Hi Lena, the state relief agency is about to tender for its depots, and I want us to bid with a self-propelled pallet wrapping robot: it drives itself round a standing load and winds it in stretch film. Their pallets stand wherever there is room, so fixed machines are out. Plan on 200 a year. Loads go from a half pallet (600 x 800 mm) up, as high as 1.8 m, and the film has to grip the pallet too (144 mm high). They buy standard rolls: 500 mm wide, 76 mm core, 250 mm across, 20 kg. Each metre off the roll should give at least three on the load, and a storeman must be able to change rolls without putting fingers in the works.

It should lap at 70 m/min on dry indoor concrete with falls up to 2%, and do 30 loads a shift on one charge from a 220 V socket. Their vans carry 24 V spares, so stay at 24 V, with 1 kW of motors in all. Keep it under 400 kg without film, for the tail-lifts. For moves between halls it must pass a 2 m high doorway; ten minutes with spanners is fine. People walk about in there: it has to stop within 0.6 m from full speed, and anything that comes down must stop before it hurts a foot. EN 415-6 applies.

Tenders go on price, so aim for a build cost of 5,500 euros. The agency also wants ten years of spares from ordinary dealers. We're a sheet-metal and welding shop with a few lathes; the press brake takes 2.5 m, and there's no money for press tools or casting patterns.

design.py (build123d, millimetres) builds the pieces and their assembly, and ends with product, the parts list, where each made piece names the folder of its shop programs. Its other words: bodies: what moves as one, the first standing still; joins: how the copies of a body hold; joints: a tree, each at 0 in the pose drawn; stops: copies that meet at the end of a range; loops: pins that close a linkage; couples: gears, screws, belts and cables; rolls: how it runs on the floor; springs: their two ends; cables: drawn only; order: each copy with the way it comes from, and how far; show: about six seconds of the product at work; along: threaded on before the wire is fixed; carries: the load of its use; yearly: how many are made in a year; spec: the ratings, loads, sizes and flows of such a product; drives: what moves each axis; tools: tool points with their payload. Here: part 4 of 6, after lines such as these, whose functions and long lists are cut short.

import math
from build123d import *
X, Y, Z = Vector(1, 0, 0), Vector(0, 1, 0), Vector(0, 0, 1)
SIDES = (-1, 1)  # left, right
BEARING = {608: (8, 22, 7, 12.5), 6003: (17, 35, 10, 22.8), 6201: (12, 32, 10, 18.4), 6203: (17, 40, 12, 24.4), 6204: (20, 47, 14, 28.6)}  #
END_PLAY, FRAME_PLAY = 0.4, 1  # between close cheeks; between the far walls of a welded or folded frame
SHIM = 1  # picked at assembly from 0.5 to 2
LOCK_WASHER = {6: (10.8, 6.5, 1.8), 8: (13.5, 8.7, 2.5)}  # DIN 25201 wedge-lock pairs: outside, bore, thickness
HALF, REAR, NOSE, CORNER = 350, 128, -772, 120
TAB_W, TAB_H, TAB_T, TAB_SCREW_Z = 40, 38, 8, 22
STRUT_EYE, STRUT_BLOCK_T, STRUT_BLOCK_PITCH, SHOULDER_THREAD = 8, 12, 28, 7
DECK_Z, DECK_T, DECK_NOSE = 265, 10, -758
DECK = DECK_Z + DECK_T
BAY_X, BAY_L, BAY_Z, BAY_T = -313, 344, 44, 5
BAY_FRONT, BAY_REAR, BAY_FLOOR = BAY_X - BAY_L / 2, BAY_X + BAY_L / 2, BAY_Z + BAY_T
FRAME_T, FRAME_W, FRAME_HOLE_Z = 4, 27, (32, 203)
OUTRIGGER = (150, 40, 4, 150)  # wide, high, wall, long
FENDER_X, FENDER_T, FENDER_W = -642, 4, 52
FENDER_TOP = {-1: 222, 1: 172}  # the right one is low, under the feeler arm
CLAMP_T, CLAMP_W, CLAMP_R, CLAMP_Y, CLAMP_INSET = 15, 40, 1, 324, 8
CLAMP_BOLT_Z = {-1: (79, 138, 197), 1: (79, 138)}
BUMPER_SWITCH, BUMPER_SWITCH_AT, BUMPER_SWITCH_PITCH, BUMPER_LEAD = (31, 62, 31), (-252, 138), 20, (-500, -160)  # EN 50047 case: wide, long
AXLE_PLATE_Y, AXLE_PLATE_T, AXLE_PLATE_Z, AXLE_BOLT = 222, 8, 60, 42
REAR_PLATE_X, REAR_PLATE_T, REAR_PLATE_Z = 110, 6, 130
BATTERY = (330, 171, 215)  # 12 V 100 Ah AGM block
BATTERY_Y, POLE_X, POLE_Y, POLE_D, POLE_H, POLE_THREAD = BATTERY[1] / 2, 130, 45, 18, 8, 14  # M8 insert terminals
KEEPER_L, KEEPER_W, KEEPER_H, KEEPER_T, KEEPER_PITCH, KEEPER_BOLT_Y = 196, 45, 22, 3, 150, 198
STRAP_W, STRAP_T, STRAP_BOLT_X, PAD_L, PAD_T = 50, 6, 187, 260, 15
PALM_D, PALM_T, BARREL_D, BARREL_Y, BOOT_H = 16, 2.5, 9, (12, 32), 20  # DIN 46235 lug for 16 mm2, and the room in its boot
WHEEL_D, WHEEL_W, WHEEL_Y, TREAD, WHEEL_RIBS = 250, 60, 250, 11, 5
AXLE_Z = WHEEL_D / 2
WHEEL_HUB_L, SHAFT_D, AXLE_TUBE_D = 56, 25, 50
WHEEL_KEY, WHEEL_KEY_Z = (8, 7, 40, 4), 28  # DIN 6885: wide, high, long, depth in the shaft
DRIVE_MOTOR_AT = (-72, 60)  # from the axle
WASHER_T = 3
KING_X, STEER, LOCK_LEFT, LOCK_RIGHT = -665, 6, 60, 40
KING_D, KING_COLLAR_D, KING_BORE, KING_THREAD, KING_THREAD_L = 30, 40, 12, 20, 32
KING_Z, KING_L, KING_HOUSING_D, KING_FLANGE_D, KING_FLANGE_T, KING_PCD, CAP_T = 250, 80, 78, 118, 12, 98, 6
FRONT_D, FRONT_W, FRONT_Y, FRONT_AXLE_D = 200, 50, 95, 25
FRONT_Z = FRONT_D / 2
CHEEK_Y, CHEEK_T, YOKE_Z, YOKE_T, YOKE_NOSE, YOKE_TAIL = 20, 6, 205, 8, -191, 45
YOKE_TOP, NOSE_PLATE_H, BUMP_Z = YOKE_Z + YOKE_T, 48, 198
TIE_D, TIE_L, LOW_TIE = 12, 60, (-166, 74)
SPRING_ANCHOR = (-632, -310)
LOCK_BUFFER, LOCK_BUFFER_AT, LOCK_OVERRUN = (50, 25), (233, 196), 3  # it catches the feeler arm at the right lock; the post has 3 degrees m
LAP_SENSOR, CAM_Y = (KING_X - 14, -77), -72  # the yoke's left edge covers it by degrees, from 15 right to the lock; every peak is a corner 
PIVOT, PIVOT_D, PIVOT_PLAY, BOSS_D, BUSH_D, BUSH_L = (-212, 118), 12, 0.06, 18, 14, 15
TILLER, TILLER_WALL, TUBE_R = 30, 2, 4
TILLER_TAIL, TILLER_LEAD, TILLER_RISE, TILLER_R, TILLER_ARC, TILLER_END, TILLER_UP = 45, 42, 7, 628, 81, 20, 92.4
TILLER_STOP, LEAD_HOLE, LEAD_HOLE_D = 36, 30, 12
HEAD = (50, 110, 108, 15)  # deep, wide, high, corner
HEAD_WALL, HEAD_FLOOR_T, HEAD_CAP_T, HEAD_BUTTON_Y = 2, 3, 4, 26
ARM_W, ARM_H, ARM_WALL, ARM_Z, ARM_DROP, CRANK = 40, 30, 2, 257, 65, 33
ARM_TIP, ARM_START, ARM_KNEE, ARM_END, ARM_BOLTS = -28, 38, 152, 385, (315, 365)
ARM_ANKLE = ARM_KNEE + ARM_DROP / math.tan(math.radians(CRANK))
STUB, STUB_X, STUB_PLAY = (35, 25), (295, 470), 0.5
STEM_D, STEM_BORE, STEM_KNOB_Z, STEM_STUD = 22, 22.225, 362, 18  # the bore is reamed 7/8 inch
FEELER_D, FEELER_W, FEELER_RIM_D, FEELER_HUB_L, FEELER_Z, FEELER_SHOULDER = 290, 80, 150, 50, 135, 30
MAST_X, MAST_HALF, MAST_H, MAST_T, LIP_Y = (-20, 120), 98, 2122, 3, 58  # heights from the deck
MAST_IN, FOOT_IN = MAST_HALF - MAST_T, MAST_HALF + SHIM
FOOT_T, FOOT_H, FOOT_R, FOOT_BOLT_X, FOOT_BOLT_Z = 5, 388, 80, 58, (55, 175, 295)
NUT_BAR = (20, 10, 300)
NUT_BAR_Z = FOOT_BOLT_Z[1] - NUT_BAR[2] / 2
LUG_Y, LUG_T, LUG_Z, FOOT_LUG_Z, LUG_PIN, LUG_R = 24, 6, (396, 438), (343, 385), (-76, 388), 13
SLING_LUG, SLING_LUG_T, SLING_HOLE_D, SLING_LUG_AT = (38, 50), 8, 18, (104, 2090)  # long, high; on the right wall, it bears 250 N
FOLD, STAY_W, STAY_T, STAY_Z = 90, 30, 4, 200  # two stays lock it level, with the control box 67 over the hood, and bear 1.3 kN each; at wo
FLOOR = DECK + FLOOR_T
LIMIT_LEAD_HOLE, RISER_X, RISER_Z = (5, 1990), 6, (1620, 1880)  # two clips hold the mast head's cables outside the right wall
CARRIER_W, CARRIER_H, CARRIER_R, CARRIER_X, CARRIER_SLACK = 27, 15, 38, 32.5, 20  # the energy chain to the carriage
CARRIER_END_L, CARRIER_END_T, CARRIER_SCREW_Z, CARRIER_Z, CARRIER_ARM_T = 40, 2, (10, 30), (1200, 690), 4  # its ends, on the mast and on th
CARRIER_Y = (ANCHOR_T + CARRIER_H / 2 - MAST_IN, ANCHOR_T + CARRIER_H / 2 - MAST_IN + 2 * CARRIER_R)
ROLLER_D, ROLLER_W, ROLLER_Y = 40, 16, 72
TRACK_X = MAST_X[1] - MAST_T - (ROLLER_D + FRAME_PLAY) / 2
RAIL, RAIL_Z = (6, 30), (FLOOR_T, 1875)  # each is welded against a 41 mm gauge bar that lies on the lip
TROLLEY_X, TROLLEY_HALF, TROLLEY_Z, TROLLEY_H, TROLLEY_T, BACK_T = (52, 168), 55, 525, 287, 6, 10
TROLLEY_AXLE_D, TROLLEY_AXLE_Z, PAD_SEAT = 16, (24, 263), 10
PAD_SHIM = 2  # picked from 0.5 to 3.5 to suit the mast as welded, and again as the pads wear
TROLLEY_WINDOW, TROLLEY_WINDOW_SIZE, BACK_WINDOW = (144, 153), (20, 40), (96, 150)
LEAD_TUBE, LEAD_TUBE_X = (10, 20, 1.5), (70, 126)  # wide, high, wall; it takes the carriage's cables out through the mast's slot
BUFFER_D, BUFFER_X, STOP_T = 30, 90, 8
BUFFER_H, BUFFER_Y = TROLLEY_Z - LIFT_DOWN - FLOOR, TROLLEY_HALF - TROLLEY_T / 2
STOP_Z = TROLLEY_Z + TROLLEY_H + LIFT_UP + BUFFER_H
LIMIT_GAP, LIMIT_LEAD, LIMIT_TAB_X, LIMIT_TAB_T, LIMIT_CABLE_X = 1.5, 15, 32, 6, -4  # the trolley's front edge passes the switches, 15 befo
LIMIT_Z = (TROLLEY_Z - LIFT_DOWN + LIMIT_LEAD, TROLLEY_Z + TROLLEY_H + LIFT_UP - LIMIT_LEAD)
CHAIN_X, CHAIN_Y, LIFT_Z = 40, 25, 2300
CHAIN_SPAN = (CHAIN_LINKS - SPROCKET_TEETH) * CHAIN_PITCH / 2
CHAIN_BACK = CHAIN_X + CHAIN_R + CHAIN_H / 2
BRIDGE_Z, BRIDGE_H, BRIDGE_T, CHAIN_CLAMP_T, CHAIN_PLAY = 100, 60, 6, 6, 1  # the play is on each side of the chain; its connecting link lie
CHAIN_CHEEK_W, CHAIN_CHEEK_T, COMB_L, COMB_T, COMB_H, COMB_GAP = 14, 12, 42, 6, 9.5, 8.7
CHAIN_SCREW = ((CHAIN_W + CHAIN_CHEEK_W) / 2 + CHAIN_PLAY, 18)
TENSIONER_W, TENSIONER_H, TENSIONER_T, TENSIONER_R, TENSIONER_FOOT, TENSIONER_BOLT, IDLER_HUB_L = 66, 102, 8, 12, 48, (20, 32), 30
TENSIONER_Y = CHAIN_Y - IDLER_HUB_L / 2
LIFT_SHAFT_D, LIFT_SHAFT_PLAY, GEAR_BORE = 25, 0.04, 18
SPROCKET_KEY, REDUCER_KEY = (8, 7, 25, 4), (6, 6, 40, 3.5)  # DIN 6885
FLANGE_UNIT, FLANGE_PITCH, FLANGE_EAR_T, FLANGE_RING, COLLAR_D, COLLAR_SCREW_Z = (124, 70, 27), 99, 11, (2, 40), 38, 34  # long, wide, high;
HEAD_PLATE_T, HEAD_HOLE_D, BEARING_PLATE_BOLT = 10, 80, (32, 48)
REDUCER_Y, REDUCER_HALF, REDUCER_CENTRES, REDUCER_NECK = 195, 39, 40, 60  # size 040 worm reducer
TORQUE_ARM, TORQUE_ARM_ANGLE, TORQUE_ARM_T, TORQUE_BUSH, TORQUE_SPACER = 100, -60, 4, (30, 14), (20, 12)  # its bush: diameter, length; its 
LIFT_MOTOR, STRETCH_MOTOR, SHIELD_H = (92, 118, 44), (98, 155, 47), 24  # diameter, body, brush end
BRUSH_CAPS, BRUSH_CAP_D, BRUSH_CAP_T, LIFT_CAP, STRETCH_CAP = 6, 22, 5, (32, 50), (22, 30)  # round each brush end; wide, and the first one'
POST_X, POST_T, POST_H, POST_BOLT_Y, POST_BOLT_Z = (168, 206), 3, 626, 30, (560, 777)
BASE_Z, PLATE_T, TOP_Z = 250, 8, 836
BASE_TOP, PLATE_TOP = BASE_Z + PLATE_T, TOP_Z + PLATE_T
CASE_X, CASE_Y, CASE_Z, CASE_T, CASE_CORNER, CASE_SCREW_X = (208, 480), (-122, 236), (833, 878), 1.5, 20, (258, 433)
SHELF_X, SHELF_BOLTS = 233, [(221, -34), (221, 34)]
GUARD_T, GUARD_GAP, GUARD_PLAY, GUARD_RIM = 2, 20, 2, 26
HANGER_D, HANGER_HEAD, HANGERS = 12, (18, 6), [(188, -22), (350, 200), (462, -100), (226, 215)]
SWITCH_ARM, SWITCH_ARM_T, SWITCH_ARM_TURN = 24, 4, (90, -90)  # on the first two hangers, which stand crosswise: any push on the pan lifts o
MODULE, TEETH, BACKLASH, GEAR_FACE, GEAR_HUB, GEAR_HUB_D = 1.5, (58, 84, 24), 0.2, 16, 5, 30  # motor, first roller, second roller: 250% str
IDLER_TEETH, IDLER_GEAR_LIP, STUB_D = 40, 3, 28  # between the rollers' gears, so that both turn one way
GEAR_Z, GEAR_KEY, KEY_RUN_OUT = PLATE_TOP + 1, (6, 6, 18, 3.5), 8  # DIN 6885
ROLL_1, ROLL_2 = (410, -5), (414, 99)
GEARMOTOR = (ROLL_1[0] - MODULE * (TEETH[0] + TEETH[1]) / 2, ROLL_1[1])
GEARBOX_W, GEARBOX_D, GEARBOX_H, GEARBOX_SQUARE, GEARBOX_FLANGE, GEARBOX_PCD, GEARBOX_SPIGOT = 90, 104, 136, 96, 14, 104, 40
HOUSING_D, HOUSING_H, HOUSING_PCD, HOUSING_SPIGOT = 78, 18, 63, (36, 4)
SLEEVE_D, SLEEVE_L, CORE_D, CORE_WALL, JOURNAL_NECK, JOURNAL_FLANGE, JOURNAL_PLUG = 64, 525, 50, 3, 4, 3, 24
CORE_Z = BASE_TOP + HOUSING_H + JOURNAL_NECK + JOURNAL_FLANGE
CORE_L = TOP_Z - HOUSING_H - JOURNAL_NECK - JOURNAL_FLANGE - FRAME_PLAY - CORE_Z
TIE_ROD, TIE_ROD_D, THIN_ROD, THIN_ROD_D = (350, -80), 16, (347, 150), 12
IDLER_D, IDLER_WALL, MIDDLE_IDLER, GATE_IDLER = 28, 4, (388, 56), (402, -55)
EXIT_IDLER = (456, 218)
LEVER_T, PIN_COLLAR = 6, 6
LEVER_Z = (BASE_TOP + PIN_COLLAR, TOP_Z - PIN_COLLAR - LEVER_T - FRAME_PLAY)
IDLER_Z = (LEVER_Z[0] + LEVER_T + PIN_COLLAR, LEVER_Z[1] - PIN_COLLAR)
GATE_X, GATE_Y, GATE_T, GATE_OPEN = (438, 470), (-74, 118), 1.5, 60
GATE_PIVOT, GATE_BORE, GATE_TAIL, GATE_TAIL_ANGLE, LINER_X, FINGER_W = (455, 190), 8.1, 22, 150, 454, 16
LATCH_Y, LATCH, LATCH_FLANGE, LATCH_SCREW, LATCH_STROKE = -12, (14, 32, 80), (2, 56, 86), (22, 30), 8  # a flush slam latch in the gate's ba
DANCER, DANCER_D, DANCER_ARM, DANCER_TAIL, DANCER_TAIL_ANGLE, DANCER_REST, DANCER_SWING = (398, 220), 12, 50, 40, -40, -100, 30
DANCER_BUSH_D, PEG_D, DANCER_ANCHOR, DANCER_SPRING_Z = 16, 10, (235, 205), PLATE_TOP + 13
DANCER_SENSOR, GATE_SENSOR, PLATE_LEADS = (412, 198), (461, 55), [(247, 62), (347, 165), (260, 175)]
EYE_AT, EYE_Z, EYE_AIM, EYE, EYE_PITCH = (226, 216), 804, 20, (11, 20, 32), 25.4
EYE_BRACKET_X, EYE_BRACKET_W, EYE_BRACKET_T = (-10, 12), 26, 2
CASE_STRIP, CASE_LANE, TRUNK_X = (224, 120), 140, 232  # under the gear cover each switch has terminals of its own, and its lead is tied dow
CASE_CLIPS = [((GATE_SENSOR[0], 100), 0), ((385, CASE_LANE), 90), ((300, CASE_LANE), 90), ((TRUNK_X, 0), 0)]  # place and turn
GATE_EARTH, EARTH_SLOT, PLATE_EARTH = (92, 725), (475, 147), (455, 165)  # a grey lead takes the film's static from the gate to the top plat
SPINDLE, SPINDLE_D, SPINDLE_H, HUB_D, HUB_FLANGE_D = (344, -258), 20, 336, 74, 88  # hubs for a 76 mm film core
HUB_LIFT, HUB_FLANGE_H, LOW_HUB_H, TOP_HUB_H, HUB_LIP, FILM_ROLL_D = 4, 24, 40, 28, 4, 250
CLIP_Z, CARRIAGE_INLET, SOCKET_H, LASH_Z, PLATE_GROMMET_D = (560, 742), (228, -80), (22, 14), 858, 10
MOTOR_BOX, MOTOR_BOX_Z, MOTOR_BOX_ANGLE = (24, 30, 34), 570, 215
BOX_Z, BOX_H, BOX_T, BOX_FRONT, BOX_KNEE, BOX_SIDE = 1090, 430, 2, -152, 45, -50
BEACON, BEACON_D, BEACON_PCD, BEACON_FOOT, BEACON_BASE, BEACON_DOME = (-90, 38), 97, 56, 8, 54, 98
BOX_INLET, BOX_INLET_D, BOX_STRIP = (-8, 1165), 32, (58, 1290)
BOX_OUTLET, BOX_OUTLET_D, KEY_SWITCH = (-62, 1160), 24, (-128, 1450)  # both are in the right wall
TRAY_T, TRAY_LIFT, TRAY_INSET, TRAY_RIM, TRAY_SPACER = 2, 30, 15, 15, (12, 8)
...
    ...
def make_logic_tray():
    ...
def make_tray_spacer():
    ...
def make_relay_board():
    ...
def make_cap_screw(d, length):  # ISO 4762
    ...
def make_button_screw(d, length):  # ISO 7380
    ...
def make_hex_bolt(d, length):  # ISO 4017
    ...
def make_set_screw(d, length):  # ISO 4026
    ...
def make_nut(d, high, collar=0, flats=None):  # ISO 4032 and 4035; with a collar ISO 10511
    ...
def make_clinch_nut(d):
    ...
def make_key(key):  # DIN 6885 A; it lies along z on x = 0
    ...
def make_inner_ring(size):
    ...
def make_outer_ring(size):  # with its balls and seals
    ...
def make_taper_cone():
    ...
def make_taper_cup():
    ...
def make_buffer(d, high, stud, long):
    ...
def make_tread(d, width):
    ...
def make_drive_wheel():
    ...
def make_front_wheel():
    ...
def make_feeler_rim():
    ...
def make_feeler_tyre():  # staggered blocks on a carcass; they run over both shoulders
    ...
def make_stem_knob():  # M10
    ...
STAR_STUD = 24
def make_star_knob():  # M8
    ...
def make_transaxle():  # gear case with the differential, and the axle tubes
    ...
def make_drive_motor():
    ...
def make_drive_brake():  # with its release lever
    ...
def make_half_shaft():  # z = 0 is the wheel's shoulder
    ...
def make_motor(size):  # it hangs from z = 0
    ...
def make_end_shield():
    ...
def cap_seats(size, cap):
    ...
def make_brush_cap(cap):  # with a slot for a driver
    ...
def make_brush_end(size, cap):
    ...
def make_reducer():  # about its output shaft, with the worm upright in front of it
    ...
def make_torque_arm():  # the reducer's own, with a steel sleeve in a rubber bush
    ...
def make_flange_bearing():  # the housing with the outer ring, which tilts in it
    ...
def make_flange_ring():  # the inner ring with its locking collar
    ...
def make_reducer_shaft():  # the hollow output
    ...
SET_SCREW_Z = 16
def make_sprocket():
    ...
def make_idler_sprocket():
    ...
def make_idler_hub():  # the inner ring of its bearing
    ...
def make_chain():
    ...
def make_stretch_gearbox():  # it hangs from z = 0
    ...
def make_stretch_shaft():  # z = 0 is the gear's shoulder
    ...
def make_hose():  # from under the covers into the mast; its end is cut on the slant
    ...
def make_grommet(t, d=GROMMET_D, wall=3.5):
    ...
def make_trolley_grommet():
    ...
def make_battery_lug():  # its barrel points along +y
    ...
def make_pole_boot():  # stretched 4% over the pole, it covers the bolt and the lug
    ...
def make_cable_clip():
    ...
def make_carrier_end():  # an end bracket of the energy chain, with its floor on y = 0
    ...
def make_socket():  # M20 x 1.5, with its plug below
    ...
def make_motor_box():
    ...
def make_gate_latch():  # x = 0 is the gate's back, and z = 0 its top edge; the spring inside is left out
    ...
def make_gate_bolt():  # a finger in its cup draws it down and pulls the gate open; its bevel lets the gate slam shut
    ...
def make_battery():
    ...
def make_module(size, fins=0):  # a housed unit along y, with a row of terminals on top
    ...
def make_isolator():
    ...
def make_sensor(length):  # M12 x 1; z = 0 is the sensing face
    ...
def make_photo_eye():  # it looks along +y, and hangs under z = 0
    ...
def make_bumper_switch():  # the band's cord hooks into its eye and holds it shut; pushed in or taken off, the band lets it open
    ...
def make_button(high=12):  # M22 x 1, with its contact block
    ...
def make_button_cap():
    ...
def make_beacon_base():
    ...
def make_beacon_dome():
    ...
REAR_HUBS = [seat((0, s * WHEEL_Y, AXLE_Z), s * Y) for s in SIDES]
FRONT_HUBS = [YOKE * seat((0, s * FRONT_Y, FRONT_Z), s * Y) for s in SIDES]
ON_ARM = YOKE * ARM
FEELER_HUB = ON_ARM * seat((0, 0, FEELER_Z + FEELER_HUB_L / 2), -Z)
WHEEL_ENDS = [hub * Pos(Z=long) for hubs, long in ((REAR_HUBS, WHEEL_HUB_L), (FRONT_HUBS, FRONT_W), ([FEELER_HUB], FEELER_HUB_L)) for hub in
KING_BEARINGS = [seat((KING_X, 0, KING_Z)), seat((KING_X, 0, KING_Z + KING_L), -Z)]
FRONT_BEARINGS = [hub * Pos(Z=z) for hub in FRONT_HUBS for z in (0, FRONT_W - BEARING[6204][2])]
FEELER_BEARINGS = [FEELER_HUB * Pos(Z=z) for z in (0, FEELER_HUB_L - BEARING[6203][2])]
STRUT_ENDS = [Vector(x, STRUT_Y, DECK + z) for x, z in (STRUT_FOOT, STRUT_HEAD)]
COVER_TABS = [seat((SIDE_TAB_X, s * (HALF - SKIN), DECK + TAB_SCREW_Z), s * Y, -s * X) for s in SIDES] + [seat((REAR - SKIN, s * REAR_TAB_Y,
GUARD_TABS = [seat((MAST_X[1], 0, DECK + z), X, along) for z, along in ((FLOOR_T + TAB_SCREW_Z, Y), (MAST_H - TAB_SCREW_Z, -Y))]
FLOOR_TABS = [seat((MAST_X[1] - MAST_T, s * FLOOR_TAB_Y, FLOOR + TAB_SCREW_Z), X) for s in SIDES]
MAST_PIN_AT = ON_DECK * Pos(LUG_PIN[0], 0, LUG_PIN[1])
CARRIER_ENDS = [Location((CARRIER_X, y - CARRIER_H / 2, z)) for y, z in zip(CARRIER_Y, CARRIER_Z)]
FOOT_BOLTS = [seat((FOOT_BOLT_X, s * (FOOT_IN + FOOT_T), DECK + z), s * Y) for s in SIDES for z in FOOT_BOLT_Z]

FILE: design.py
LIFT_AXIS = seat((CHAIN_X, LIFT_SHAFT_Y, LIFT_Z), Y)
SPROCKET_AT, IDLER_AT = seat((CHAIN_X, CHAIN_Y, LIFT_Z), Y), seat((CHAIN_X, CHAIN_Y, LIFT_Z - CHAIN_SPAN), Y)
LIFT_MOTOR_AT = Location((CHAIN_X - REDUCER_CENTRES, REDUCER_Y, LIFT_Z - REDUCER_NECK - SHIELD_H))
STRETCH_END_AT = Location((*GEARMOTOR, TOP_Z - GEARBOX_H - STRETCH_MOTOR[1]))
FLANGE_BEARINGS = [seat((CHAIN_X, wall + HEAD_PLATE_T, LIFT_Z), Y) for wall in (-MAST_IN, MAST_HALF)]
STAY_AT = seat((REAR_PLATE_X + REAR_PLATE_T, 0, STAY_Z), X)
GUIDES = [seat((TRACK_X, s * ROLLER_Y, TROLLEY_Z + z), s * Y) for z in TROLLEY_AXLE_Z for s in SIDES]
HOUSINGS = [seat((*at, z), up) for z, up in ((BASE_TOP, Z), (TOP_Z, -Z)) for at in (ROLL_1, ROLL_2)]
LARGE_TURN = meshing(ROLL_1, TEETH[1], GEARMOTOR, TEETH[0], 0)
IDLER_TURN = meshing(IDLER_GEAR, IDLER_TEETH, ROLL_1, TEETH[1], LARGE_TURN)
SMALL_TURN = meshing(ROLL_2, TEETH[2], IDLER_GEAR, IDLER_TEETH, IDLER_TURN)
GEARS = [Location((*at, GEAR_Z), (0, 0, turn)) for at, turn in ((GEARMOTOR, 0), (ROLL_1, LARGE_TURN), (ROLL_2, SMALL_TURN))]
IDLER_GEAR_AT = Location((*IDLER_GEAR, GEAR_Z), (0, 0, IDLER_TURN))
LOWER_JOURNALS = [seat((*at, CORE_Z), -Z) for at in (ROLL_1, ROLL_2)]
UPPER_JOURNALS = [gear * Pos(Z=-JOURNAL_GEAR) for gear in GEARS[1:]]
SHAFT_BEARINGS = [end * Pos(Z=JOURNAL_SEAT) for end in LOWER_JOURNALS + UPPER_JOURNALS]
IDLERS = [MIDDLE_IDLER, GATE_IDLER, DANCER_ROLLER, EXIT_IDLER]
IDLER_BEARINGS = [seat((*at, z), up) for at in IDLERS for z, up in zip(IDLER_Z, (Z, -Z))]
ARM_PINS = [seat((*at, z), up) for at in IDLERS[:3] for z, up in ((LEVER_Z[0] + LEVER_T, Z), (LEVER_Z[1], -Z))]
LATCH_AT = Location((GATE_X[1], LATCH_Y, LEVER_Z[1]))
EYE_BRACKET_AT = Location((*EYE_AT, TOP_Z), (0, 0, EYE_AIM))
EYE_ON = EYE_BRACKET_AT * Pos(EYE_BRACKET_X[1])
EARTHS = [seat((*EARTH_AT, DECK)), seat((GATE_X[1], *GATE_EARTH), X), seat((*PLATE_EARTH, PLATE_TOP))]
GUARD_Z = BASE_Z - GUARD_GAP - GUARD_T
SWITCH_ARMS = [Location((*at, BASE_TOP + HANGER_HEAD[1]), (0, 0, turn)) for at, turn in zip(HANGERS, SWITCH_ARM_TURN)]
HUB_BEARINGS = [Location((*SPINDLE, BASE_TOP + z - BEARING[6003][2])) for z in (HUB_LIFT + LOW_HUB_H, SPINDLE_H)]
FLIP = Rot(180, 0, 0)
LAP_SENSOR_AT = Location((*LAP_SENSOR, YOKE_TOP + SENSE))
LIMIT_TABS = [seat((LIMIT_TAB_X, 0, z), s * Z) for s, z in zip(SIDES, LIMIT_Z)]  # the bottom one on the left wall, the top one on the right
LIMIT_SWITCHES = [seat((TROLLEY_X[0] - LIMIT_GAP, s * BUFFER_Y, z), -X) for s, z in zip(SIDES, LIMIT_Z)]
DANCER_SENSOR_AT, GATE_SWITCH_AT = (Location((*at, LEVER_Z[1] + LEVER_T + SENSE)) for at in (DANCER_SENSOR, GATE_SENSOR))
SAFETY_SWITCHES = [GATE_SWITCH_AT] + [arm * Pos(SWITCH_ARM, 0, SENSE - HANGER_HEAD[1]) for arm in SWITCH_ARMS]
SENSOR_NUTS = [seat((*LAP_SENSOR, DECK)), *[seat((LIMIT_TAB_X, s * BUFFER_Y, z), X) for s, z in zip(SIDES, LIMIT_Z)], seat((*DANCER_SENSOR, PLATE_TOP)), seat((*GATE_SENSOR, PLATE_TOP)),
               *[arm * Pos(SWITCH_ARM, 0, SWITCH_ARM_T) for arm in SWITCH_ARMS]]
CLIPS = [seat((sum(POST_X) / 2 + 2, -TROLLEY_HALF, z), -Y) for z in CLIP_Z] + [seat((RISER_X, MAST_HALF, z), Y) for z in RISER_Z] + [seat((*at, DECK)) for at in LEAD_CLIPS]
CLIPS += [Location((*at, PLATE_TOP), (0, 0, turn)) for at, turn in CASE_CLIPS]
FUSE_ON, RESISTOR_ON, STRIP_ON, SUPPLY_ON, PLC_ON, SAFETY_ON, SIGNAL_ON, *CONTACTORS_ON = (
    Location((*at, TRAY_TOP), (0, 0, -90)) for at in (FUSE_AT, RESISTOR_AT, STRIP_AT, SUPPLY_AT, PLC_AT, SAFETY_AT, SIGNAL_AT, *CONTACTORS_AT))
TRACTION_ON, LIFT_CONTACTOR_ON, *DRIVERS_ON = (Location((*at, DECK)) for at in (TRACTION_AT, LIFT_CONTACTOR_AT, *DRIVERS_AT))
ISOLATOR_ON, CHARGER_ON = Location((*ISOLATOR_AT, TRAY_TOP)), Location((*CHARGER_AT, DECK), (0, 0, 90))
SIGNAL_STRIPS = [SIGNAL_ON, seat((MAST_X[0], *BOX_STRIP), -X), seat((*CASE_STRIP, PLATE_TOP))]
MOTOR_BOX_AT = Location((*GEARMOTOR, MOTOR_BOX_Z), (0, 0, MOTOR_BOX_ANGLE)) * Pos(STRETCH_MOTOR[0] / 2)
CLAMP_BOLTS = [seat((FENDER_X - CLAMP_T, s * CLAMP_Y, z), -X) for s in SIDES for z in CLAMP_BOLT_Z[s]]
CHAIN_CLAMP_AT = Location((CHAIN_BACK - CHAIN_CHEEK_T, CHAIN_Y, TROLLEY_Z + BRIDGE_Z + BRIDGE_H / 2))
LEAD_TUBE_AT = (LEAD_TUBE[0] / 2 - TROLLEY_HALF, TROLLEY_Z + TROLLEY_H + LEAD_TUBE[1] / 2)
TROLLEY_WINDOW_AT = seat((TROLLEY_WINDOW[0], -TROLLEY_HALF, TROLLEY_Z + TROLLEY_WINDOW[1]), -Y)
TROLLEY_OUTLET = TROLLEY_WINDOW_AT.position - Z * (TROLLEY_WINDOW_SIZE[1] - TROLLEY_WINDOW_SIZE[0]) / 2
POST_SCREWS = [seat((POST_X[0] + POST_T, s * POST_BOLT_Y, z), X) for s in SIDES for z in POST_BOLT_Z]
POLES = [Location((BAY_X + i * POLE_X, s * (BATTERY_Y + POLE_Y), BAY_FLOOR + BATTERY[2]), (0, 0, 90 + 90 * i * s)) for i in SIDES for s in SIDES]  # the front leads leave outward, the rear ones inward
KEY_SWITCH_AT = seat((KEY_SWITCH[0], MAST_HALF, KEY_SWITCH[1]), Y)
LEAD_HOLE_AT = TILLER_AT * Rot(0, TILLER_RISE, 0) * Pos(-LEAD_HOLE)
HEAD_BUTTONS = [TILLER_AT * HEAD_AT * Pos(0, s * HEAD_BUTTON_Y, HEAD[2] + HEAD_CAP_T) for s in SIDES]


def on_plates(at):
    """The inner faces of the base plate and of the top plate at one place."""
    return [seat((*at, BASE_TOP), Z), seat((*at, TOP_Z), -Z)]


def behind(place, thick):
    """The seat of a screw that comes through a plate from the other side."""
    return place * Pos(Z=-thick) * FLIP


def copies(piece, places):
    return [place * piece for place in places]


def standing(points, z, up=Z):
    return [seat((*p, z), up) for p in points]


if __name__ == "__main__":
    assembly = Compound(children=[
        ON_DECK * make_deck(),  # Deck-1
        Location((BAY_X, 0, BAY_Z)) * make_bay_tub(),  # Bay tub-1
        *copies(make_bay_frame(), [Location((BAY_X, s * (HALF - FRAME_T / 2), BAY_Z)) for s in SIDES]),  # Bay frame
        Location((BAY_FRONT - OUTRIGGER[0] / 2, -HALF, DECK_Z - OUTRIGGER[1] / 2)) * make_outrigger(),  # Outrigger-1
        Location((FENDER_X, -HALF, BAY_Z)) * make_left_fender(),  # Left fender-1
        Location((FENDER_X, HALF, BAY_Z)) * make_right_fender(),  # Right fender-1
        *copies(make_axle_plate(), [Location((0, s * (AXLE_PLATE_Y + AXLE_PLATE_T / 2), AXLE_Z)) for s in SIDES]),  # Axle plate
        Location((REAR_PLATE_X, 0, DECK_Z)) * make_rear_plate(),  # Rear plate-1
        ON_DECK * make_mast_foot(),  # Mast foot-1
        *copies(make_foot_lug(), [MAST_PIN_AT * Pos(Y=s * (LUG_Y - (FRAME_PLAY + LUG_T) / 2)) for s in SIDES]),  # Foot lug
        *copies(make_cover_tab(), COVER_TABS + [seat(STRUT_ENDS[1] + Y * (STRUT_EYE / 2 + TAB_T), Y)] + GUARD_TABS + FLOOR_TABS),  # Cover tab
        Location((*SPRING_ANCHOR, DECK_Z)) * make_spring_anchor(),  # Spring anchor-1
        seat((BAY_FRONT, *LOCK_BUFFER_AT), -X) * make_buffer(*LOCK_BUFFER, 8, 10),  # Steering buffer-1
        Location((FENDER_X - CLAMP_T / 2, -CLAMP_Y, BAY_Z)) * make_left_bumper_clamp(),  # Left bumper clamp-1
        Location((FENDER_X - CLAMP_T / 2, CLAMP_Y, BAY_Z)) * make_right_bumper_clamp(),  # Right bumper clamp-1
        *copies(make_clinch_nut(6), [behind(at, CLAMP_T + FENDER_T) for at in CLAMP_BOLTS]),  # Fender nut
        *copies(make_hex_bolt(6, 25), CLAMP_BOLTS),  # Clamp bolt
        Location((FENDER_X - CLAMP_T / 2, CLAMP_W / 4 - CLAMP_Y, FENDER_TOP[-1] - CLAMP_INSET + 5.2), (0, 0, 30)) * make_hex_bolt(6, 16),  # Clamp stop bolt-1
        Location((FENDER_X - CLAMP_T / 2, CLAMP_W / 4 - CLAMP_Y, FENDER_TOP[-1] - CLAMP_INSET), (0, 0, 30)) * make_nut(6, 5.2),  # Clamp stop nut-1
        BUMPER_SWITCH_ON * make_bumper_switch(),  # Bumper switch-1
        *copies(make_cap_screw(4, 35), [BUMPER_SWITCH_ON * Pos(*p, BUMPER_SWITCH[2]) for p in BUMPER_SCREWS]),  # Bumper switch screw
        *copies(make_mast_stay(), [STAY_AT, STAY_AT * Pos(Z=STAY_T)]),  # Mast stay
        *copies(make_hex_bolt(10, 25), [STAY_AT * Pos(*p, 2 * STAY_T) for p in STAY_HOLES]),  # Stay bolt
        *copies(make_nut(10, 8.4), [behind(STAY_AT * Pos(*p), REAR_PLATE_T) for p in STAY_HOLES]),  # Stay nut

        Location((0, 0, AXLE_Z)) * make_transaxle(),  # Transaxle-1
        seat((DRIVE_MOTOR_AT[0], 40, AXLE_Z + DRIVE_MOTOR_AT[1]), Y) * make_drive_motor(),  # Drive motor-1
        seat((DRIVE_MOTOR_AT[0], 168, AXLE_Z + DRIVE_MOTOR_AT[1]), Y) * make_drive_brake(),  # Drive brake-1
        *copies(make_half_shaft(), REAR_HUBS),  # Half shaft
        *copies(make_axle_shim(), [Location((0, s * (AXLE_PLATE_Y - SHIM / 2), AXLE_Z)) for s in SIDES]),  # Axle shim
        *copies(make_hex_bolt(10, 20), [seat((x, s * (AXLE_PLATE_Y + AXLE_PLATE_T), AXLE_Z + z), s * Y) for s in SIDES for x, z in corners_of(AXLE_BOLT, AXLE_BOLT)]),  # Axle bolt
        *copies(make_key(WHEEL_KEY), [hub * Pos(SHAFT_D / 2 - WHEEL_KEY[3], 0, WHEEL_KEY_Z) for hub in REAR_HUBS]),  # Wheel key
        *copies(make_drive_wheel(), REAR_HUBS),  # Drive wheel
        *copies(make_tread(WHEEL_D, WHEEL_W), REAR_HUBS),  # Drive tread
        *copies(make_wheel_washer(), WHEEL_ENDS),  # Wheel washer
        *copies(make_washer(*LOCK_WASHER[8]), [end * Pos(Z=WASHER_T) for end in WHEEL_ENDS]),  # Wheel lock washer
        *copies(make_cap_screw(8, 20), [end * Pos(Z=WASHER_T + LOCK_WASHER[8][2]) for end in WHEEL_ENDS]),  # Wheel screw

        Location((KING_X, 0, KING_Z)) * make_kingpin_housing(),  # Kingpin housing-1
        *copies(make_cap_screw(8, 20), standing(circle_of(4, KING_PCD, (KING_X, 0), 45), DECK + KING_FLANGE_T)),  # Kingpin housing screw
        *copies(make_taper_cup(), KING_BEARINGS),  # Taper cup
        *copies(make_taper_cone(), KING_BEARINGS),  # Taper cone
        YOKE * Pos(Z=YOKE_TOP) * make_kingpin(),  # Kingpin-1
        YOKE * Pos(Z=KING_Z + KING_L) * make_dust_cap(),  # Dust cap-1
        YOKE * Pos(Z=KING_Z + KING_L + CAP_T) * make_nut(KING_THREAD, 18, 6),  # Kingpin nut-1
        YOKE * Pos(Z=YOKE_Z) * make_yoke_top(),  # Yoke top-1
        *copies(make_yoke_cheek(), [YOKE * Pos(Y=s * (CHEEK_Y + CHEEK_T / 2)) for s in SIDES]),  # Yoke cheek
        YOKE * Pos(YOKE_NOSE, 0, YOKE_TOP) * make_nose_plate(),  # Nose plate-1
        *copies(make_cross_tie(), [YOKE * seat((x, -TIE_L / 2, z), Y) for x, z in (LOW_TIE, STOP_TIE)]),  # Cross tie
        Location((*STEER_POST, YOKE_Z)) * make_steering_post(),  # Steering post-1
        YOKE * seat((0, 0, FRONT_Z), Y) * make_front_axle(),  # Front axle-1
        ON_ARM * Pos(STUB_X[0], -STUB_PLAY, ARM_Z - ARM_DROP + STUB_PLAY) * make_arm_stub(),  # Arm stub-1
        YOKE * seat((YOKE_NOSE - CHEEK_T, 0, BUMP_Z), -X) * make_buffer(30, 12, 6, 6),  # Tiller buffer-1
        *copies(make_front_wheel(), FRONT_HUBS),  # Front wheel
        *copies(make_tread(FRONT_D, FRONT_W), FRONT_HUBS),  # Front tread
        *copies(make_inner_ring(6204), FRONT_BEARINGS),  # Front bearing inner
        *copies(make_outer_ring(6204), FRONT_BEARINGS),  # Front bearing outer
        *copies(make_front_spacer(), [hub * Pos(Z=BEARING[6204][2]) for hub in FRONT_HUBS]),  # Front spacer
        between(STEER_SPRING_ENDS) * make_steering_spring(),  # Steering spring-1

        TILLER_AT * make_tiller_tube(),  # Tiller tube-1
        TILLER_AT * seat((0, END_PLAY - CHEEK_Y, 0), Y) * make_tiller_boss(),  # Tiller boss-1
        *copies(make_bar(BUSH_D, BUSH_L, PIVOT_D), [TILLER_AT * seat((0, s * (CHEEK_Y - 1), 0), -s * Y) for s in SIDES]),  # Tiller bush
        LEAD_HOLE_AT * Pos(Z=TILLER / 2) * make_grommet(TILLER_WALL, LEAD_HOLE_D, 2.5),  # Tiller grommet-1
        TILLER_AT * HEAD_AT * make_head_floor(),  # Head floor-1
        TILLER_AT * HEAD_AT * make_tiller_head(),  # Tiller head-1
        TILLER_AT * HEAD_AT * Pos(Z=HEAD[2]) * make_head_cap(),  # Head cap-1
        *copies(make_grip(), [TILLER_AT * seat(GRIP_AT, (s * Y).cross(GRIP_DROP), s * Y) for s in SIDES]),  # Grip
        *copies(make_button(8), HEAD_BUTTONS),  # Travel button
        *copies(make_button_cap(), [at * Pos(Z=4) for at in HEAD_BUTTONS]),  # Travel button cap
        TILLER_AT * seat((0, -CHEEK_Y - CHEEK_T, 0), -Y) * make_tiller_pin(),  # Tiller pin-1

        ON_ARM * Pos(Z=ARM_Z) * make_stem_clamp(),  # Stem clamp-1
        ON_ARM * Pos(ARM_START, 0, ARM_Z) * make_outer_arm(),  # Outer arm-1
        ON_ARM * Location((ARM_KNEE, 0, ARM_Z), (0, CRANK, 0)) * make_arm_crank(),  # Arm crank-1
        ON_ARM * Pos(ARM_ANKLE, 0, ARM_Z - ARM_DROP) * make_inner_arm(),  # Inner arm-1
        *copies(make_hex_bolt(8, 20), [ON_ARM * seat((x, -ARM_W / 2, ARM_Z - ARM_DROP), -Y) for x in ARM_BOLTS]),  # Arm bolt

        ON_ARM * seat((0, -STEM_D / 2 - STAR_STUD, ARM_Z), -Y) * make_star_knob(),  # Star knob-1
        ON_ARM * Pos(Z=FEELER_Z) * make_feeler_stem(),  # Feeler stem-1
        ON_ARM * Pos(Z=STEM_KNOB_Z) * make_stem_knob(),  # Stem knob-1
        FEELER_HUB * make_feeler_rim(),  # Feeler rim-1
        ON_ARM * Pos(Z=FEELER_Z) * make_feeler_tyre(),  # Feeler tyre-1
        *copies(make_inner_ring(6203), FEELER_BEARINGS),  # Feeler bearing inner
        *copies(make_outer_ring(6203), FEELER_BEARINGS),  # Feeler bearing outer
        FEELER_HUB * Pos(Z=BEARING[6203][2]) * make_feeler_spacer(),  # Feeler spacer-1

        *copies(make_battery(), [Location((BAY_X, s * BATTERY_Y, BAY_FLOOR), (0, 0, 90 - 90 * s)) for s in SIDES]),  # Battery
        *copies(make_battery_keeper(), [Location((BAY_X, s * (BATTERY_Y + BATTERY[1] / 2), BAY_FLOOR), (0, 0, 90 - 90 * s)) for s in SIDES]),  # Battery keeper
        *copies(make_hex_bolt(5, 8), standing([(BAY_X + x, y) for x, y in KEEPER_BOLTS], BAY_FLOOR + KEEPER_T)),  # Keeper bolt
        Location((BAY_X, 0, DECK)) * make_battery_strap(),  # Battery strap-1
        Location((BAY_X, 0, DECK)) * make_battery_pad(),  # Battery pad-1
        *copies(make_battery_lug(), POLES),  # Battery lug
        *copies(make_washer(16, 8.4, 1.6), [at * Pos(Z=POLE_H + PALM_T) for at in POLES]),  # Pole washer
        *copies(make_hex_bolt(8, 16), [at * Pos(Z=POLE_H + PALM_T + 1.6) for at in POLES]),  # Pole bolt
        *copies(make_pole_boot(), POLES),  # Pole boot
        *copies(make_cap_screw(6, 16), standing(STRAP_SCREWS, DECK + STRAP_T)),  # Strap screw
        *copies(make_tray_spacer(), standing(TRAY_SCREWS, DECK)),  # Tray spacer
        Location((0, 0, DECK + TRAY_LIFT)) * make_electrical_tray(),  # Electrical tray-1
        Location((0, 0, DECK + TRAY_LIFT)) * make_logic_tray(),  # Logic tray-1
        *copies(make_clinch_nut(4), standing(POWER_NUTS + LOGIC_NUTS + SIGNAL_NUTS, TRAY_TOP - TRAY_T, -Z)),  # Tray nut
        *copies(make_cap_screw(6, 40), standing(TRAY_SCREWS, TRAY_TOP)),  # Tray screw
        FUSE_ON * make_module(FUSE),  # Main fuse-1
        *copies(make_module(CONTACTOR), CONTACTORS_ON),  # Contactor
        RESISTOR_ON * make_module(RESISTOR),  # Precharge resistor-1
        SUPPLY_ON * make_module(SUPPLY, 5),  # Logic supply-1
        STRIP_ON * make_module(STRIP),  # Power terminals-1
        ISOLATOR_ON * make_isolator(),  # Battery isolator-1
        PLC_ON * make_module(PLC),  # PLC-1
        SAFETY_ON * make_module(SAFETY),  # Safety controller-1
        *copies(make_button_screw(4, 8), standing(POWER_NUTS + LOGIC_NUTS, TRAY_TOP + EAR_T)),  # Module screw
        TRACTION_ON * make_module(TRACTION, 8),  # Traction controller-1
        *copies(make_module(DRIVER, 7), DRIVERS_ON),  # Motor driver
        LIFT_CONTACTOR_ON * make_module(LIFT_CONTACTOR),  # Lift contactor-1
        *copies(make_button_screw(4, 12), standing(DRIVER_SCREWS, DECK + EAR_T)),  # Driver screw
        *copies(make_module(SMALL_STRIP), SIGNAL_STRIPS),  # Signal terminals
        *copies(make_button_screw(4, 10), [at * Pos(*p, EAR_T) for at in SIGNAL_STRIPS for p in ears_of(SMALL_STRIP, (0, 0))]),  # Terminal screw
        *copies(make_bar(4.2, TRAY_T + BOARD_LIFT, 3), standing(corners_of(*BOARD_SCREW, BOARD_AT), TRAY_TOP - TRAY_T)),  # Board stand-off
        Location((*BOARD_AT, TRAY_TOP + BOARD_LIFT)) * make_relay_board(),  # Relay board-1
        *copies(make_button_screw(3, 6), standing(corners_of(*BOARD_SCREW, BOARD_AT), TRAY_TOP + BOARD_LIFT + BOARD_T)),  # Board screw
        CHARGER_ON * make_module(CHARGER, 12),  # Charger-1
        *copies(make_button_screw(4, 12), standing(ears_of(CHARGER, CHARGER_AT, 0), DECK + EAR_T)),  # Charger screw
        *copies(make_washer(10, 5.3, 1), EARTHS),  # Earth washer
        *copies(make_button_screw(5, 10), [at * Pos(Z=1) for at in EARTHS]),  # Earth screw
        Location((*BUMPER_LEAD, DECK)) * make_grommet(DECK_T),  # Small deck grommet-1
        Location((*CABLE_HOLE, DECK)) * make_grommet(DECK_T, CABLE_HOLE_D),  # Large deck grommet-1
        LAP_SENSOR_AT * make_sensor(LONG_SENSOR),  # Long sensor-1
        *copies(make_sensor(SHORT_SENSOR), LIMIT_SWITCHES),  # Limit switch
        DANCER_SENSOR_AT * make_sensor(SHORT_SENSOR),  # Short sensor-1
        *copies(make_sensor(SHORT_SENSOR), SAFETY_SWITCHES),  # Safety switch
        *copies(make_nut(SENSOR_D, 6), SENSOR_NUTS),  # Sensor nut

        ON_DECK * make_mast(),  # Mast-1
        Location((0, 0, DECK + MAST_H)) * make_mast_cap(),  # Mast cap-1
        ON_DECK * make_mast_floor(),  # Mast floor-1
        make_cable_duct(),  # Cable duct-1
        *copies(make_rail(), [Location((TRACK_X - (ROLLER_D + FRAME_PLAY + RAIL[0]) / 2, s * (MAST_IN - RAIL[1] / 2), DECK + RAIL_Z[0])) for s in SIDES]),  # Rail
        *copies(make_nut_bar(), [Location((FOOT_BOLT_X, s * (MAST_IN - NUT_BAR[1] / 2), DECK + NUT_BAR_Z)) for s in SIDES]),  # Nut bar
        *copies(make_mast_lug(), [MAST_PIN_AT * Pos(Y=s * (LUG_Y + LUG_T / 2)) for s in SIDES]),  # Mast lug
        MAST_PIN_AT * seat((0, -LUG_Y - LUG_T, 0), -Y) * make_mast_pin(),  # Mast pin-1
        Location((0, 0, STOP_Z)) * make_stop_plate(),  # Stop plate-1
        *copies(make_limit_tab(), LIMIT_TABS),  # Limit tab
        Location((CHAIN_X, -MAST_IN, LIFT_Z)) * make_head_plate(),  # Head plate-1
        Location((SLING_LUG_AT[0], MAST_HALF, DECK + SLING_LUG_AT[1])) * make_sling_lug(),  # Sling lug-1
        *copies(make_foot_shim(), [Location((0, s * (MAST_HALF + SHIM / 2), DECK)) for s in SIDES]),  # Foot shim
        *copies(make_washer(20, 10.5, 2), FOOT_BOLTS),  # Foot washer
        *copies(make_hex_bolt(10, 20), [at * Pos(Z=2) for at in FOOT_BOLTS]),  # Foot bolt
        *copies(make_buffer(BUFFER_D, BUFFER_H, 8, 8), standing([(BUFFER_X, s * BUFFER_Y) for s in SIDES], FLOOR) + [seat((BUFFER_X, BUFFER_Y, STOP_Z), -Z)]),  # Lift buffer
        ON_DECK * make_hose(),  # Hose-1
        seat((MAST_X[0], *BOX_INLET), -X) * make_grommet(MAST_T, BOX_INLET_D),  # Inlet grommet-1
        seat((LIMIT_LEAD_HOLE[0], MAST_HALF, LIMIT_LEAD_HOLE[1]), Y) * make_grommet(MAST_T),  # Mast grommet-1
        Location((0, -MAST_IN, 0)) * make_carrier_anchor(),  # Carrier anchor-1
        *copies(make_button_screw(4, 8), [seat((x, -MAST_HALF, z), -Y) for x, z in ANCHOR_SCREWS]),  # Anchor screw
        *copies(make_carrier_end(), CARRIER_ENDS),  # Carrier end
        *copies(make_button_screw(4, 6), [at * seat((0, CARRIER_END_T, z), Y) for at in CARRIER_ENDS for z in CARRIER_SCREW_Z]),  # Carrier screw
        *copies(make_clinch_nut(5), [seat((MAST_X[0] + MAST_T, *at), X) for at in BOX_SCREWS]),  # Box nut
        *copies(make_clinch_nut(4), [seat((MAST_X[0] + MAST_T, *at), X) for at in ears_of(SMALL_STRIP, BOX_STRIP)]),  # Terminal nut
        *copies(make_clinch_nut(6), [seat((x, MAST_IN, z), -Y) for x, z in corners_of(*BEARING_PLATE_BOLT, (CHAIN_X, LIFT_Z))]),  # Bearing plate nut
        Location((CHAIN_X, MAST_HALF, LIFT_Z)) * make_bearing_plate(),  # Bearing plate-1
        *copies(make_hex_bolt(6, 20), [seat((x, MAST_HALF + HEAD_PLATE_T, z), Y) for x, z in corners_of(*BEARING_PLATE_BOLT, (CHAIN_X, LIFT_Z))]),  # Bearing plate bolt
        *copies(make_flange_bearing(), FLANGE_BEARINGS),  # Flange bearing
        *copies(make_flange_ring(), FLANGE_BEARINGS),  # Flange bearing ring
        *copies(make_set_screw(6, 6), [at * seat((0, LIFT_SHAFT_D / 2 + 6, COLLAR_SCREW_Z), Y) for at in FLANGE_BEARINGS]),  # Collar screw
        *copies(make_hex_bolt(10, 20), [at * Pos(*p, FLANGE_EAR_T) for at in FLANGE_BEARINGS for p in FLANGE_BOLTS]),  # Flange bolt
        Location((CHAIN_X, TORQUE_EYE_Y, LIFT_Z)) * make_torque_arm(),  # Torque arm-1
        *copies(make_hex_bolt(6, 12), [seat((CHAIN_X + x, TORQUE_EYE_Y - TORQUE_ARM_T / 2, LIFT_Z + z), -Y) for x, z in REDUCER_BOLTS]),  # Reducer bolt
        seat((CHAIN_X + TORQUE_EYE[0], MAST_HALF + HEAD_PLATE_T, LIFT_Z + TORQUE_EYE[1]), Y) * make_torque_spacer(),  # Torque spacer-1
        seat((CHAIN_X + TORQUE_EYE[0], TORQUE_EYE_Y + TORQUE_BUSH[1] / 2, LIFT_Z + TORQUE_EYE[1]), Y) * make_hex_bolt(10, 65),  # Torque bolt-1
        Location((CHAIN_X, REDUCER_Y, LIFT_Z)) * make_reducer(),  # Lift reducer-1
        seat((CHAIN_X, REDUCER_Y, LIFT_Z), Y) * make_reducer_shaft(),  # Lift reducer shaft-1
        LIFT_MOTOR_AT * make_end_shield(),  # Lift motor shield-1
        LIFT_MOTOR_AT * make_motor(LIFT_MOTOR),  # Lift motor-1
        LIFT_MOTOR_AT * Pos(Z=-LIFT_MOTOR[1]) * make_brush_end(LIFT_MOTOR, LIFT_CAP),  # Lift motor end-1
        *copies(make_brush_cap(LIFT_CAP), [LIFT_MOTOR_AT * Pos(Z=-LIFT_MOTOR[1]) * at for at in cap_seats(LIFT_MOTOR, LIFT_CAP)]),  # Lift motor cap
        LIFT_AXIS * make_lift_shaft(),  # Lift shaft-1
        LIFT_AXIS * Pos(GEAR_BORE / 2 - REDUCER_KEY[3], 0, REDUCER_KEY_Z) * make_key(REDUCER_KEY),  # Reducer key-1
        LIFT_AXIS * Pos(LIFT_SHAFT_D / 2 - SPROCKET_KEY[3], 0, SPROCKET_KEY_Z) * make_key(SPROCKET_KEY),  # Sprocket key-1
        SPROCKET_AT * make_sprocket(),  # Sprocket-1
        SPROCKET_AT * seat((0, LIFT_SHAFT_D / 2 + 10, SET_SCREW_Z), Y) * make_set_screw(6, 10),  # Sprocket screw-1
        Location((CHAIN_X, TENSIONER_Y, FLOOR)) * make_tensioner(),  # Tensioner-1
        *copies(make_hex_bolt(8, 16), standing(TENSIONER_BOLTS, FLOOR + TENSIONER_T)),  # Tensioner bolt
        IDLER_AT * make_idler_sprocket(),  # Idler sprocket-1
        IDLER_AT * make_idler_hub(),  # Idler sprocket hub-1
        IDLER_AT * Pos(Z=IDLER_HUB_L / 2) * make_hex_bolt(12, 60),  # Idler bolt-1
        behind(IDLER_AT, IDLER_HUB_L / 2 + TENSIONER_T) * make_washer(24, 13, 2.5),  # Idler washer-1
        behind(IDLER_AT, IDLER_HUB_L / 2 + TENSIONER_T + 2.5) * make_nut(12, 10.8, 3.6),  # Idler nut-1
        Location((CHAIN_X, CHAIN_Y, LIFT_Z)) * make_chain(),  # Chain-1

        Location((TROLLEY_X[1], 0, TROLLEY_Z)) * make_trolley_back(),  # Trolley back-1
        *copies(make_trolley_side(), [Location((0, s * BUFFER_Y, TROLLEY_Z)) for s in SIDES]),  # Trolley side
        Location((CHAIN_BACK, 0, TROLLEY_Z)) * make_chain_bridge(),  # Chain bridge-1
        Location((0, CARRIER_Y[1] - CARRIER_H / 2, TROLLEY_Z)) * make_carrier_arm(),  # Carrier arm-1
        Location((0, *LEAD_TUBE_AT)) * make_lead_tube(),  # Lead tube-1
        TROLLEY_WINDOW_AT * make_trolley_grommet(),  # Trolley grommet-1
        *copies(make_chain_cheek(), [CHAIN_CLAMP_AT * Pos(CHAIN_CHEEK_T, s * CHAIN_SCREW[0]) for s in SIDES]),  # Chain cheek
        CHAIN_CLAMP_AT * make_chain_clamp(),  # Chain clamp-1
        CHAIN_CLAMP_AT * make_chain_comb(),  # Chain comb-1
        *copies(make_cap_screw(6, 25), [seat((CHAIN_BACK + BRIDGE_T, y, TROLLEY_Z + z), X) for y, z in CHAIN_SCREWS]),  # Chain screw
        *copies(make_trolley_axle(), [seat((TRACK_X, 0, TROLLEY_Z + z), Y) for z in TROLLEY_AXLE_Z]),  # Trolley axle
        *copies(make_guide_roller(), GUIDES),  # Guide roller
        *copies(make_inner_ring(6201), GUIDES),  # Guide bearing inner
        *copies(make_outer_ring(6201), GUIDES),  # Guide bearing outer
        *copies(make_washer(18, BEARING[6201][0] + 0.1, PAD_SHIM), [at * Pos(Z=BEARING[6201][2]) for at in GUIDES]),  # Pad shim
        *copies(make_side_pad(), [at * Pos(Z=BEARING[6201][2] + PAD_SHIM) for at in GUIDES]),  # Side pad

        Location((0, 0, BASE_Z)) * make_carriage_post(),  # Carriage post-1
        Location((0, 0, BASE_Z)) * make_base_plate(),  # Base plate-1
        Location((0, 0, TOP_Z)) * make_shelf(),  # Shelf-1
        *copies(make_washer(20, 10.5, 2), POST_SCREWS),  # Post washer
        *copies(make_cap_screw(10, 16), [at * Pos(Z=2) for at in POST_SCREWS]),  # Post screw
        seat((POST_X[0], 0, LASH_Z), -X) * Pos(Z=6.8) * make_cap_screw(8, 20),  # Lashing screw-1
        *copies(make_nut(8, 6.8), [seat((POST_X[0], 0, LASH_Z), -X), seat((POST_X[0] + POST_T, 0, LASH_Z), X)]),  # Lashing nut
        Location((0, 0, TOP_Z)) * make_top_plate(),  # Top plate-1
        *copies(make_cap_screw(8, 16), standing(SHELF_BOLTS, PLATE_TOP)),  # Shelf screw
        Location((*TIE_ROD, BASE_TOP)) * make_tie_rod(),  # Tie rod-1
        *copies(make_button_screw(8, 20), [behind(at, PLATE_T) for at in on_plates(TIE_ROD) + on_plates(SPINDLE)[:1]] + [seat((*IDLER_GEAR, TOP_Z), -Z)]),  # Rod screw
        Location((*THIN_ROD, BASE_TOP)) * make_thin_tie_rod(),  # Thin tie rod-1
        *copies(make_button_screw(6, 20), [behind(at, PLATE_T) for at in on_plates(THIN_ROD)]),  # Thin rod screw
        *copies(make_nip_guard(), NIP_GUARDS),  # Nip guard
        *copies(make_button_screw(5, 16), standing(NIP_SCREWS, BASE_Z, -Z)),  # Nip guard screw
        *copies(make_bearing_housing(), HOUSINGS),  # Bearing housing
        *copies(make_cap_screw(5, 25), [at * Pos(*p, HOUSING_H) for at in HOUSINGS for p in HOUSING_SCREWS]),  # Housing screw
        *copies(make_inner_ring(6204), SHAFT_BEARINGS),  # Shaft bearing inner
        *copies(make_outer_ring(6204), SHAFT_BEARINGS),  # Shaft bearing outer
        *copies(make_roller_core(), standing((ROLL_1, ROLL_2), CORE_Z)),  # Roller core
        *copies(make_roller_sleeve(), standing((ROLL_1, ROLL_2), CORE_Z + (CORE_L - SLEEVE_L) / 2)),  # Roller sleeve
        *copies(make_lower_journal(), LOWER_JOURNALS),  # Lower journal
        *copies(make_upper_journal(), UPPER_JOURNALS),  # Upper journal
        Location((*GEARMOTOR, TOP_Z)) * make_stretch_gearbox(),  # Stretch gearbox-1
        Location((*GEARMOTOR, TOP_Z - GEARBOX_H)) * make_motor(STRETCH_MOTOR),  # Stretch motor-1
        STRETCH_END_AT * make_brush_end(STRETCH_MOTOR, STRETCH_CAP),  # Stretch motor end-1
        *copies(make_brush_cap(STRETCH_CAP), [STRETCH_END_AT * at for at in cap_seats(STRETCH_MOTOR, STRETCH_CAP)]),  # Stretch motor cap
        GEARS[0] * make_stretch_shaft(),  # Stretch motor shaft-1
        *copies(make_button_screw(6, 30), standing(circle_of(4, GEARBOX_PCD, GEARMOTOR, 45), PLATE_TOP)),  # Gearbox screw
        *copies(make_nut(6, 5.2), standing(circle_of(4, GEARBOX_PCD, GEARMOTOR, 45), TOP_Z - GEARBOX_FLANGE, -Z)),  # Gearbox nut
        GEARS[0] * make_motor_gear(),  # Motor gear-1
        GEARS[1] * make_large_gear(),  # Large gear-1
        GEARS[2] * make_small_gear(),  # Small gear-1
        IDLER_GEAR_AT * make_idler_gear(),  # Idler gear-1
        Location((*IDLER_GEAR, PLATE_TOP)) * make_gear_stub(),  # Gear stub-1
        IDLER_GEAR_AT * Pos(Z=IDLER_GEAR_SEAT) * make_inner_ring(6003),  # Gear bearing inner-1
        IDLER_GEAR_AT * Pos(Z=IDLER_GEAR_SEAT) * make_outer_ring(6003),  # Gear bearing outer-1
        *copies(make_key(GEAR_KEY), [at * Pos(GEAR_BORE / 2 - GEAR_KEY[3], 0, GEAR_L / 2) for at in GEARS]),  # Gear key
        *copies(make_end_washer(), shaft_ends := [at * Pos(Z=GEAR_L) for at in GEARS] + [Location((*SPINDLE, BASE_TOP + SPINDLE_H)), TILLER_AT * seat((0, CHEEK_Y + CHEEK_T, 0), Y), MAST_PIN_AT * seat((0, LUG_Y + LUG_T, 0), Y),
                                                  seat((CHAIN_X, REDUCER_Y + REDUCER_HALF, LIFT_Z), Y)]),  # End washer
        *copies(make_washer(*LOCK_WASHER[6]), [at * Pos(Z=WASHER_T) for at in shaft_ends]),  # End lock washer
        *copies(make_button_screw(6, 12), [at * Pos(Z=WASHER_T + LOCK_WASHER[6][2]) for at in shaft_ends]),  # End screw
        *copies(make_idler_tube(), standing(IDLERS, IDLER_Z[0])),  # Idler tube
        *copies(make_inner_ring(608), IDLER_BEARINGS),  # Idler bearing inner
        *copies(make_outer_ring(608), IDLER_BEARINGS),  # Idler bearing outer
        *copies(make_long_idler_pin(), on_plates(EXIT_IDLER)),  # Long idler pin
        *copies(make_idler_pin(), ARM_PINS + on_plates(GATE_PIVOT)),  # Idler pin
        *copies(make_button_screw(5, 12), [behind(at, LEVER_T) for at in ARM_PINS]),  # Arm pin screw

        *copies(make_button_screw(5, 16), [behind(at, PLATE_T) for at in on_plates(GATE_PIVOT) + on_plates(EXIT_IDLER)]),  # Plate pin screw
        Location((0, 0, LEVER_Z[0] + LEVER_T)) * make_gate(),  # Gate-1
        Location((LINER_X, 0, LEVER_Z[0] + LEVER_T)) * make_gate_liner(),  # Gate liner-1
        *copies(make_gate_arm(), [Location((0, 0, z)) for z in LEVER_Z]),  # Gate arm
        Location((*GATE_PEG, LEVER_Z[1])) * make_gate_peg(),  # Gate peg-1
        LATCH_AT * make_gate_latch(),  # Gate latch-1
        LATCH_AT * make_gate_bolt(),  # Gate latch bolt-1
        *copies(make_clinch_nut(4), [LATCH_AT * seat((-GATE_T, *at), -X) for at in LATCH_SCREWS]),  # Latch nut
        *copies(make_button_screw(4, 8), [LATCH_AT * seat((LATCH_FLANGE[0], *at), X) for at in LATCH_SCREWS]),  # Latch screw
        Location((0, 0, TOP_Z)) * make_gate_catch(),  # Gate catch-1
        *copies(make_button_screw(4, 12), standing(CATCH_SCREWS, PLATE_TOP)),  # Catch screw
        behind(EARTHS[1], GATE_T) * make_clinch_nut(5),  # Earth nut-1
        EYE_BRACKET_AT * make_eye_bracket(),  # Eye bracket-1
        behind(EYE_BRACKET_AT, EYE_BRACKET_T) * make_button_screw(5, 10),  # Eye bracket screw-1
        EYE_ON * make_photo_eye(),  # Photo-eye-1
        *copies(make_clinch_nut(3), [EYE_ON * seat((-EYE_BRACKET_T, *at), -X) for at in EYE_SCREWS]),  # Eye nut
        *copies(make_button_screw(3, 16), [EYE_ON * seat((EYE[0], *at), X) for at in EYE_SCREWS]),  # Eye screw
        DANCER_AT * Pos(Z=BASE_Z + 1) * make_dancer_shaft(),  # Dancer shaft-1
        DANCER_AT * Pos(Z=LEVER_Z[0]) * make_lower_dancer_arm(),  # Lower dancer arm-1
        DANCER_AT * Pos(Z=LEVER_Z[1]) * make_upper_dancer_arm(),  # Upper dancer arm-1
        Location((*DANCER_PEG, LEVER_Z[1])) * make_dancer_peg(),  # Dancer peg-1
        Location((*DANCER_ANCHOR, TOP_Z)) * make_dancer_anchor(),  # Dancer anchor-1
        *copies(make_dancer_bush(), on_plates(DANCER)),  # Dancer bush
        between(DANCER_SPRING_ENDS) * make_dancer_spring(),  # Dancer spring-1
        Location((*SPINDLE, BASE_TOP)) * make_spindle(),  # Spindle-1
        Location((*SPINDLE, BASE_TOP)) * make_hub_spacer(),  # Hub spacer-1
        *copies(make_inner_ring(6003), HUB_BEARINGS),  # Hub bearing inner
        *copies(make_outer_ring(6003), HUB_BEARINGS),  # Hub bearing outer
        Location((*SPINDLE, BASE_TOP)) * make_brake_washer(),  # Brake washer-1
        Location((*SPINDLE, BASE_TOP + HUB_LIFT + HUB_LIP)) * make_brake_spring(),  # Brake spring-1
        Location((*SPINDLE, BASE_TOP + HUB_LIFT)) * make_lower_hub(),  # Lower hub-1
        Location((*SPINDLE, BASE_TOP + SPINDLE_H + HUB_LIP - TOP_HUB_H)) * make_upper_hub(),  # Upper hub-1
        Location((0, 0, GUARD_Z)) * make_safety_plate(),  # Safety plate-1
        *copies(make_hanger(), standing(HANGERS, BASE_TOP)),  # Hanger
        *copies(make_switch_arm(), SWITCH_ARMS),  # Switch arm
        *copies(make_button_screw(6, 10), standing(HANGERS, GUARD_Z, -Z) + [arm * Pos(Z=SWITCH_ARM_T) for arm in SWITCH_ARMS]),  # Hanger screw
        Location((*CARRIAGE_INLET, TOP_Z)) * make_socket(),  # Carriage socket-1
        Location((*CARRIAGE_INLET, PLATE_TOP)) * make_nut(20, 4, flats=24),  # Socket nut-1
        MOTOR_BOX_AT * make_motor_box(),  # Stretch motor box-1
        *copies(make_cable_clip(), CLIPS),  # Cable clip
        *copies(make_clinch_nut(4), [behind(at, POST_T) for at in CLIPS[:2]] + [behind(at, MAST_T) for at in CLIPS[2:4]]),  # Clip nut
        *copies(make_button_screw(4, 10), [at * Pos(Z=EAR_T) for at in CLIPS]),  # Clip screw
        Location((0, 0, CASE_Z[0])) * make_gear_cover(),  # Gear cover-1
        *copies(make_button_screw(4, 8), [seat((x, y, TOP_Z + PLATE_T / 2), s * Y) for y, s in zip(CASE_Y, SIDES) for x in CASE_SCREW_X]),  # Gear cover screw

        Location((0, 0, BOX_Z)) * make_control_box(),  # Control box-1
        Location((0, 0, BOX_Z)) * make_box_floor(),  # Box floor-1
        Location((0, 0, BOX_Z + BOX_H)) * make_box_lid(),  # Box lid-1
        *copies(make_button_screw(5, 8), [seat((MAST_X[0] - BOX_T, y, z), -X) for y, z in BOX_SCREWS]),  # Box screw
        Location((*BEACON, BOX_Z + BOX_H)) * make_grommet(BOX_T),  # Lid grommet-1
        seat((BOX_OUTLET[0], MAST_HALF, BOX_OUTLET[1]), Y) * make_grommet(BOX_T, BOX_OUTLET_D),  # Outlet grommet-1
        *copies(make_grommet(PLATE_T, PLATE_GROMMET_D, 2.5), standing(PLATE_LEADS, PLATE_TOP)),  # Plate grommet
        Location((*BEACON, BOX_Z + BOX_H)) * make_beacon_base(),  # Beacon base-1
        Location((*BEACON, BOX_Z + BOX_H + BEACON_FOOT + BEACON_BASE)) * make_beacon_dome(),  # Beacon dome-1
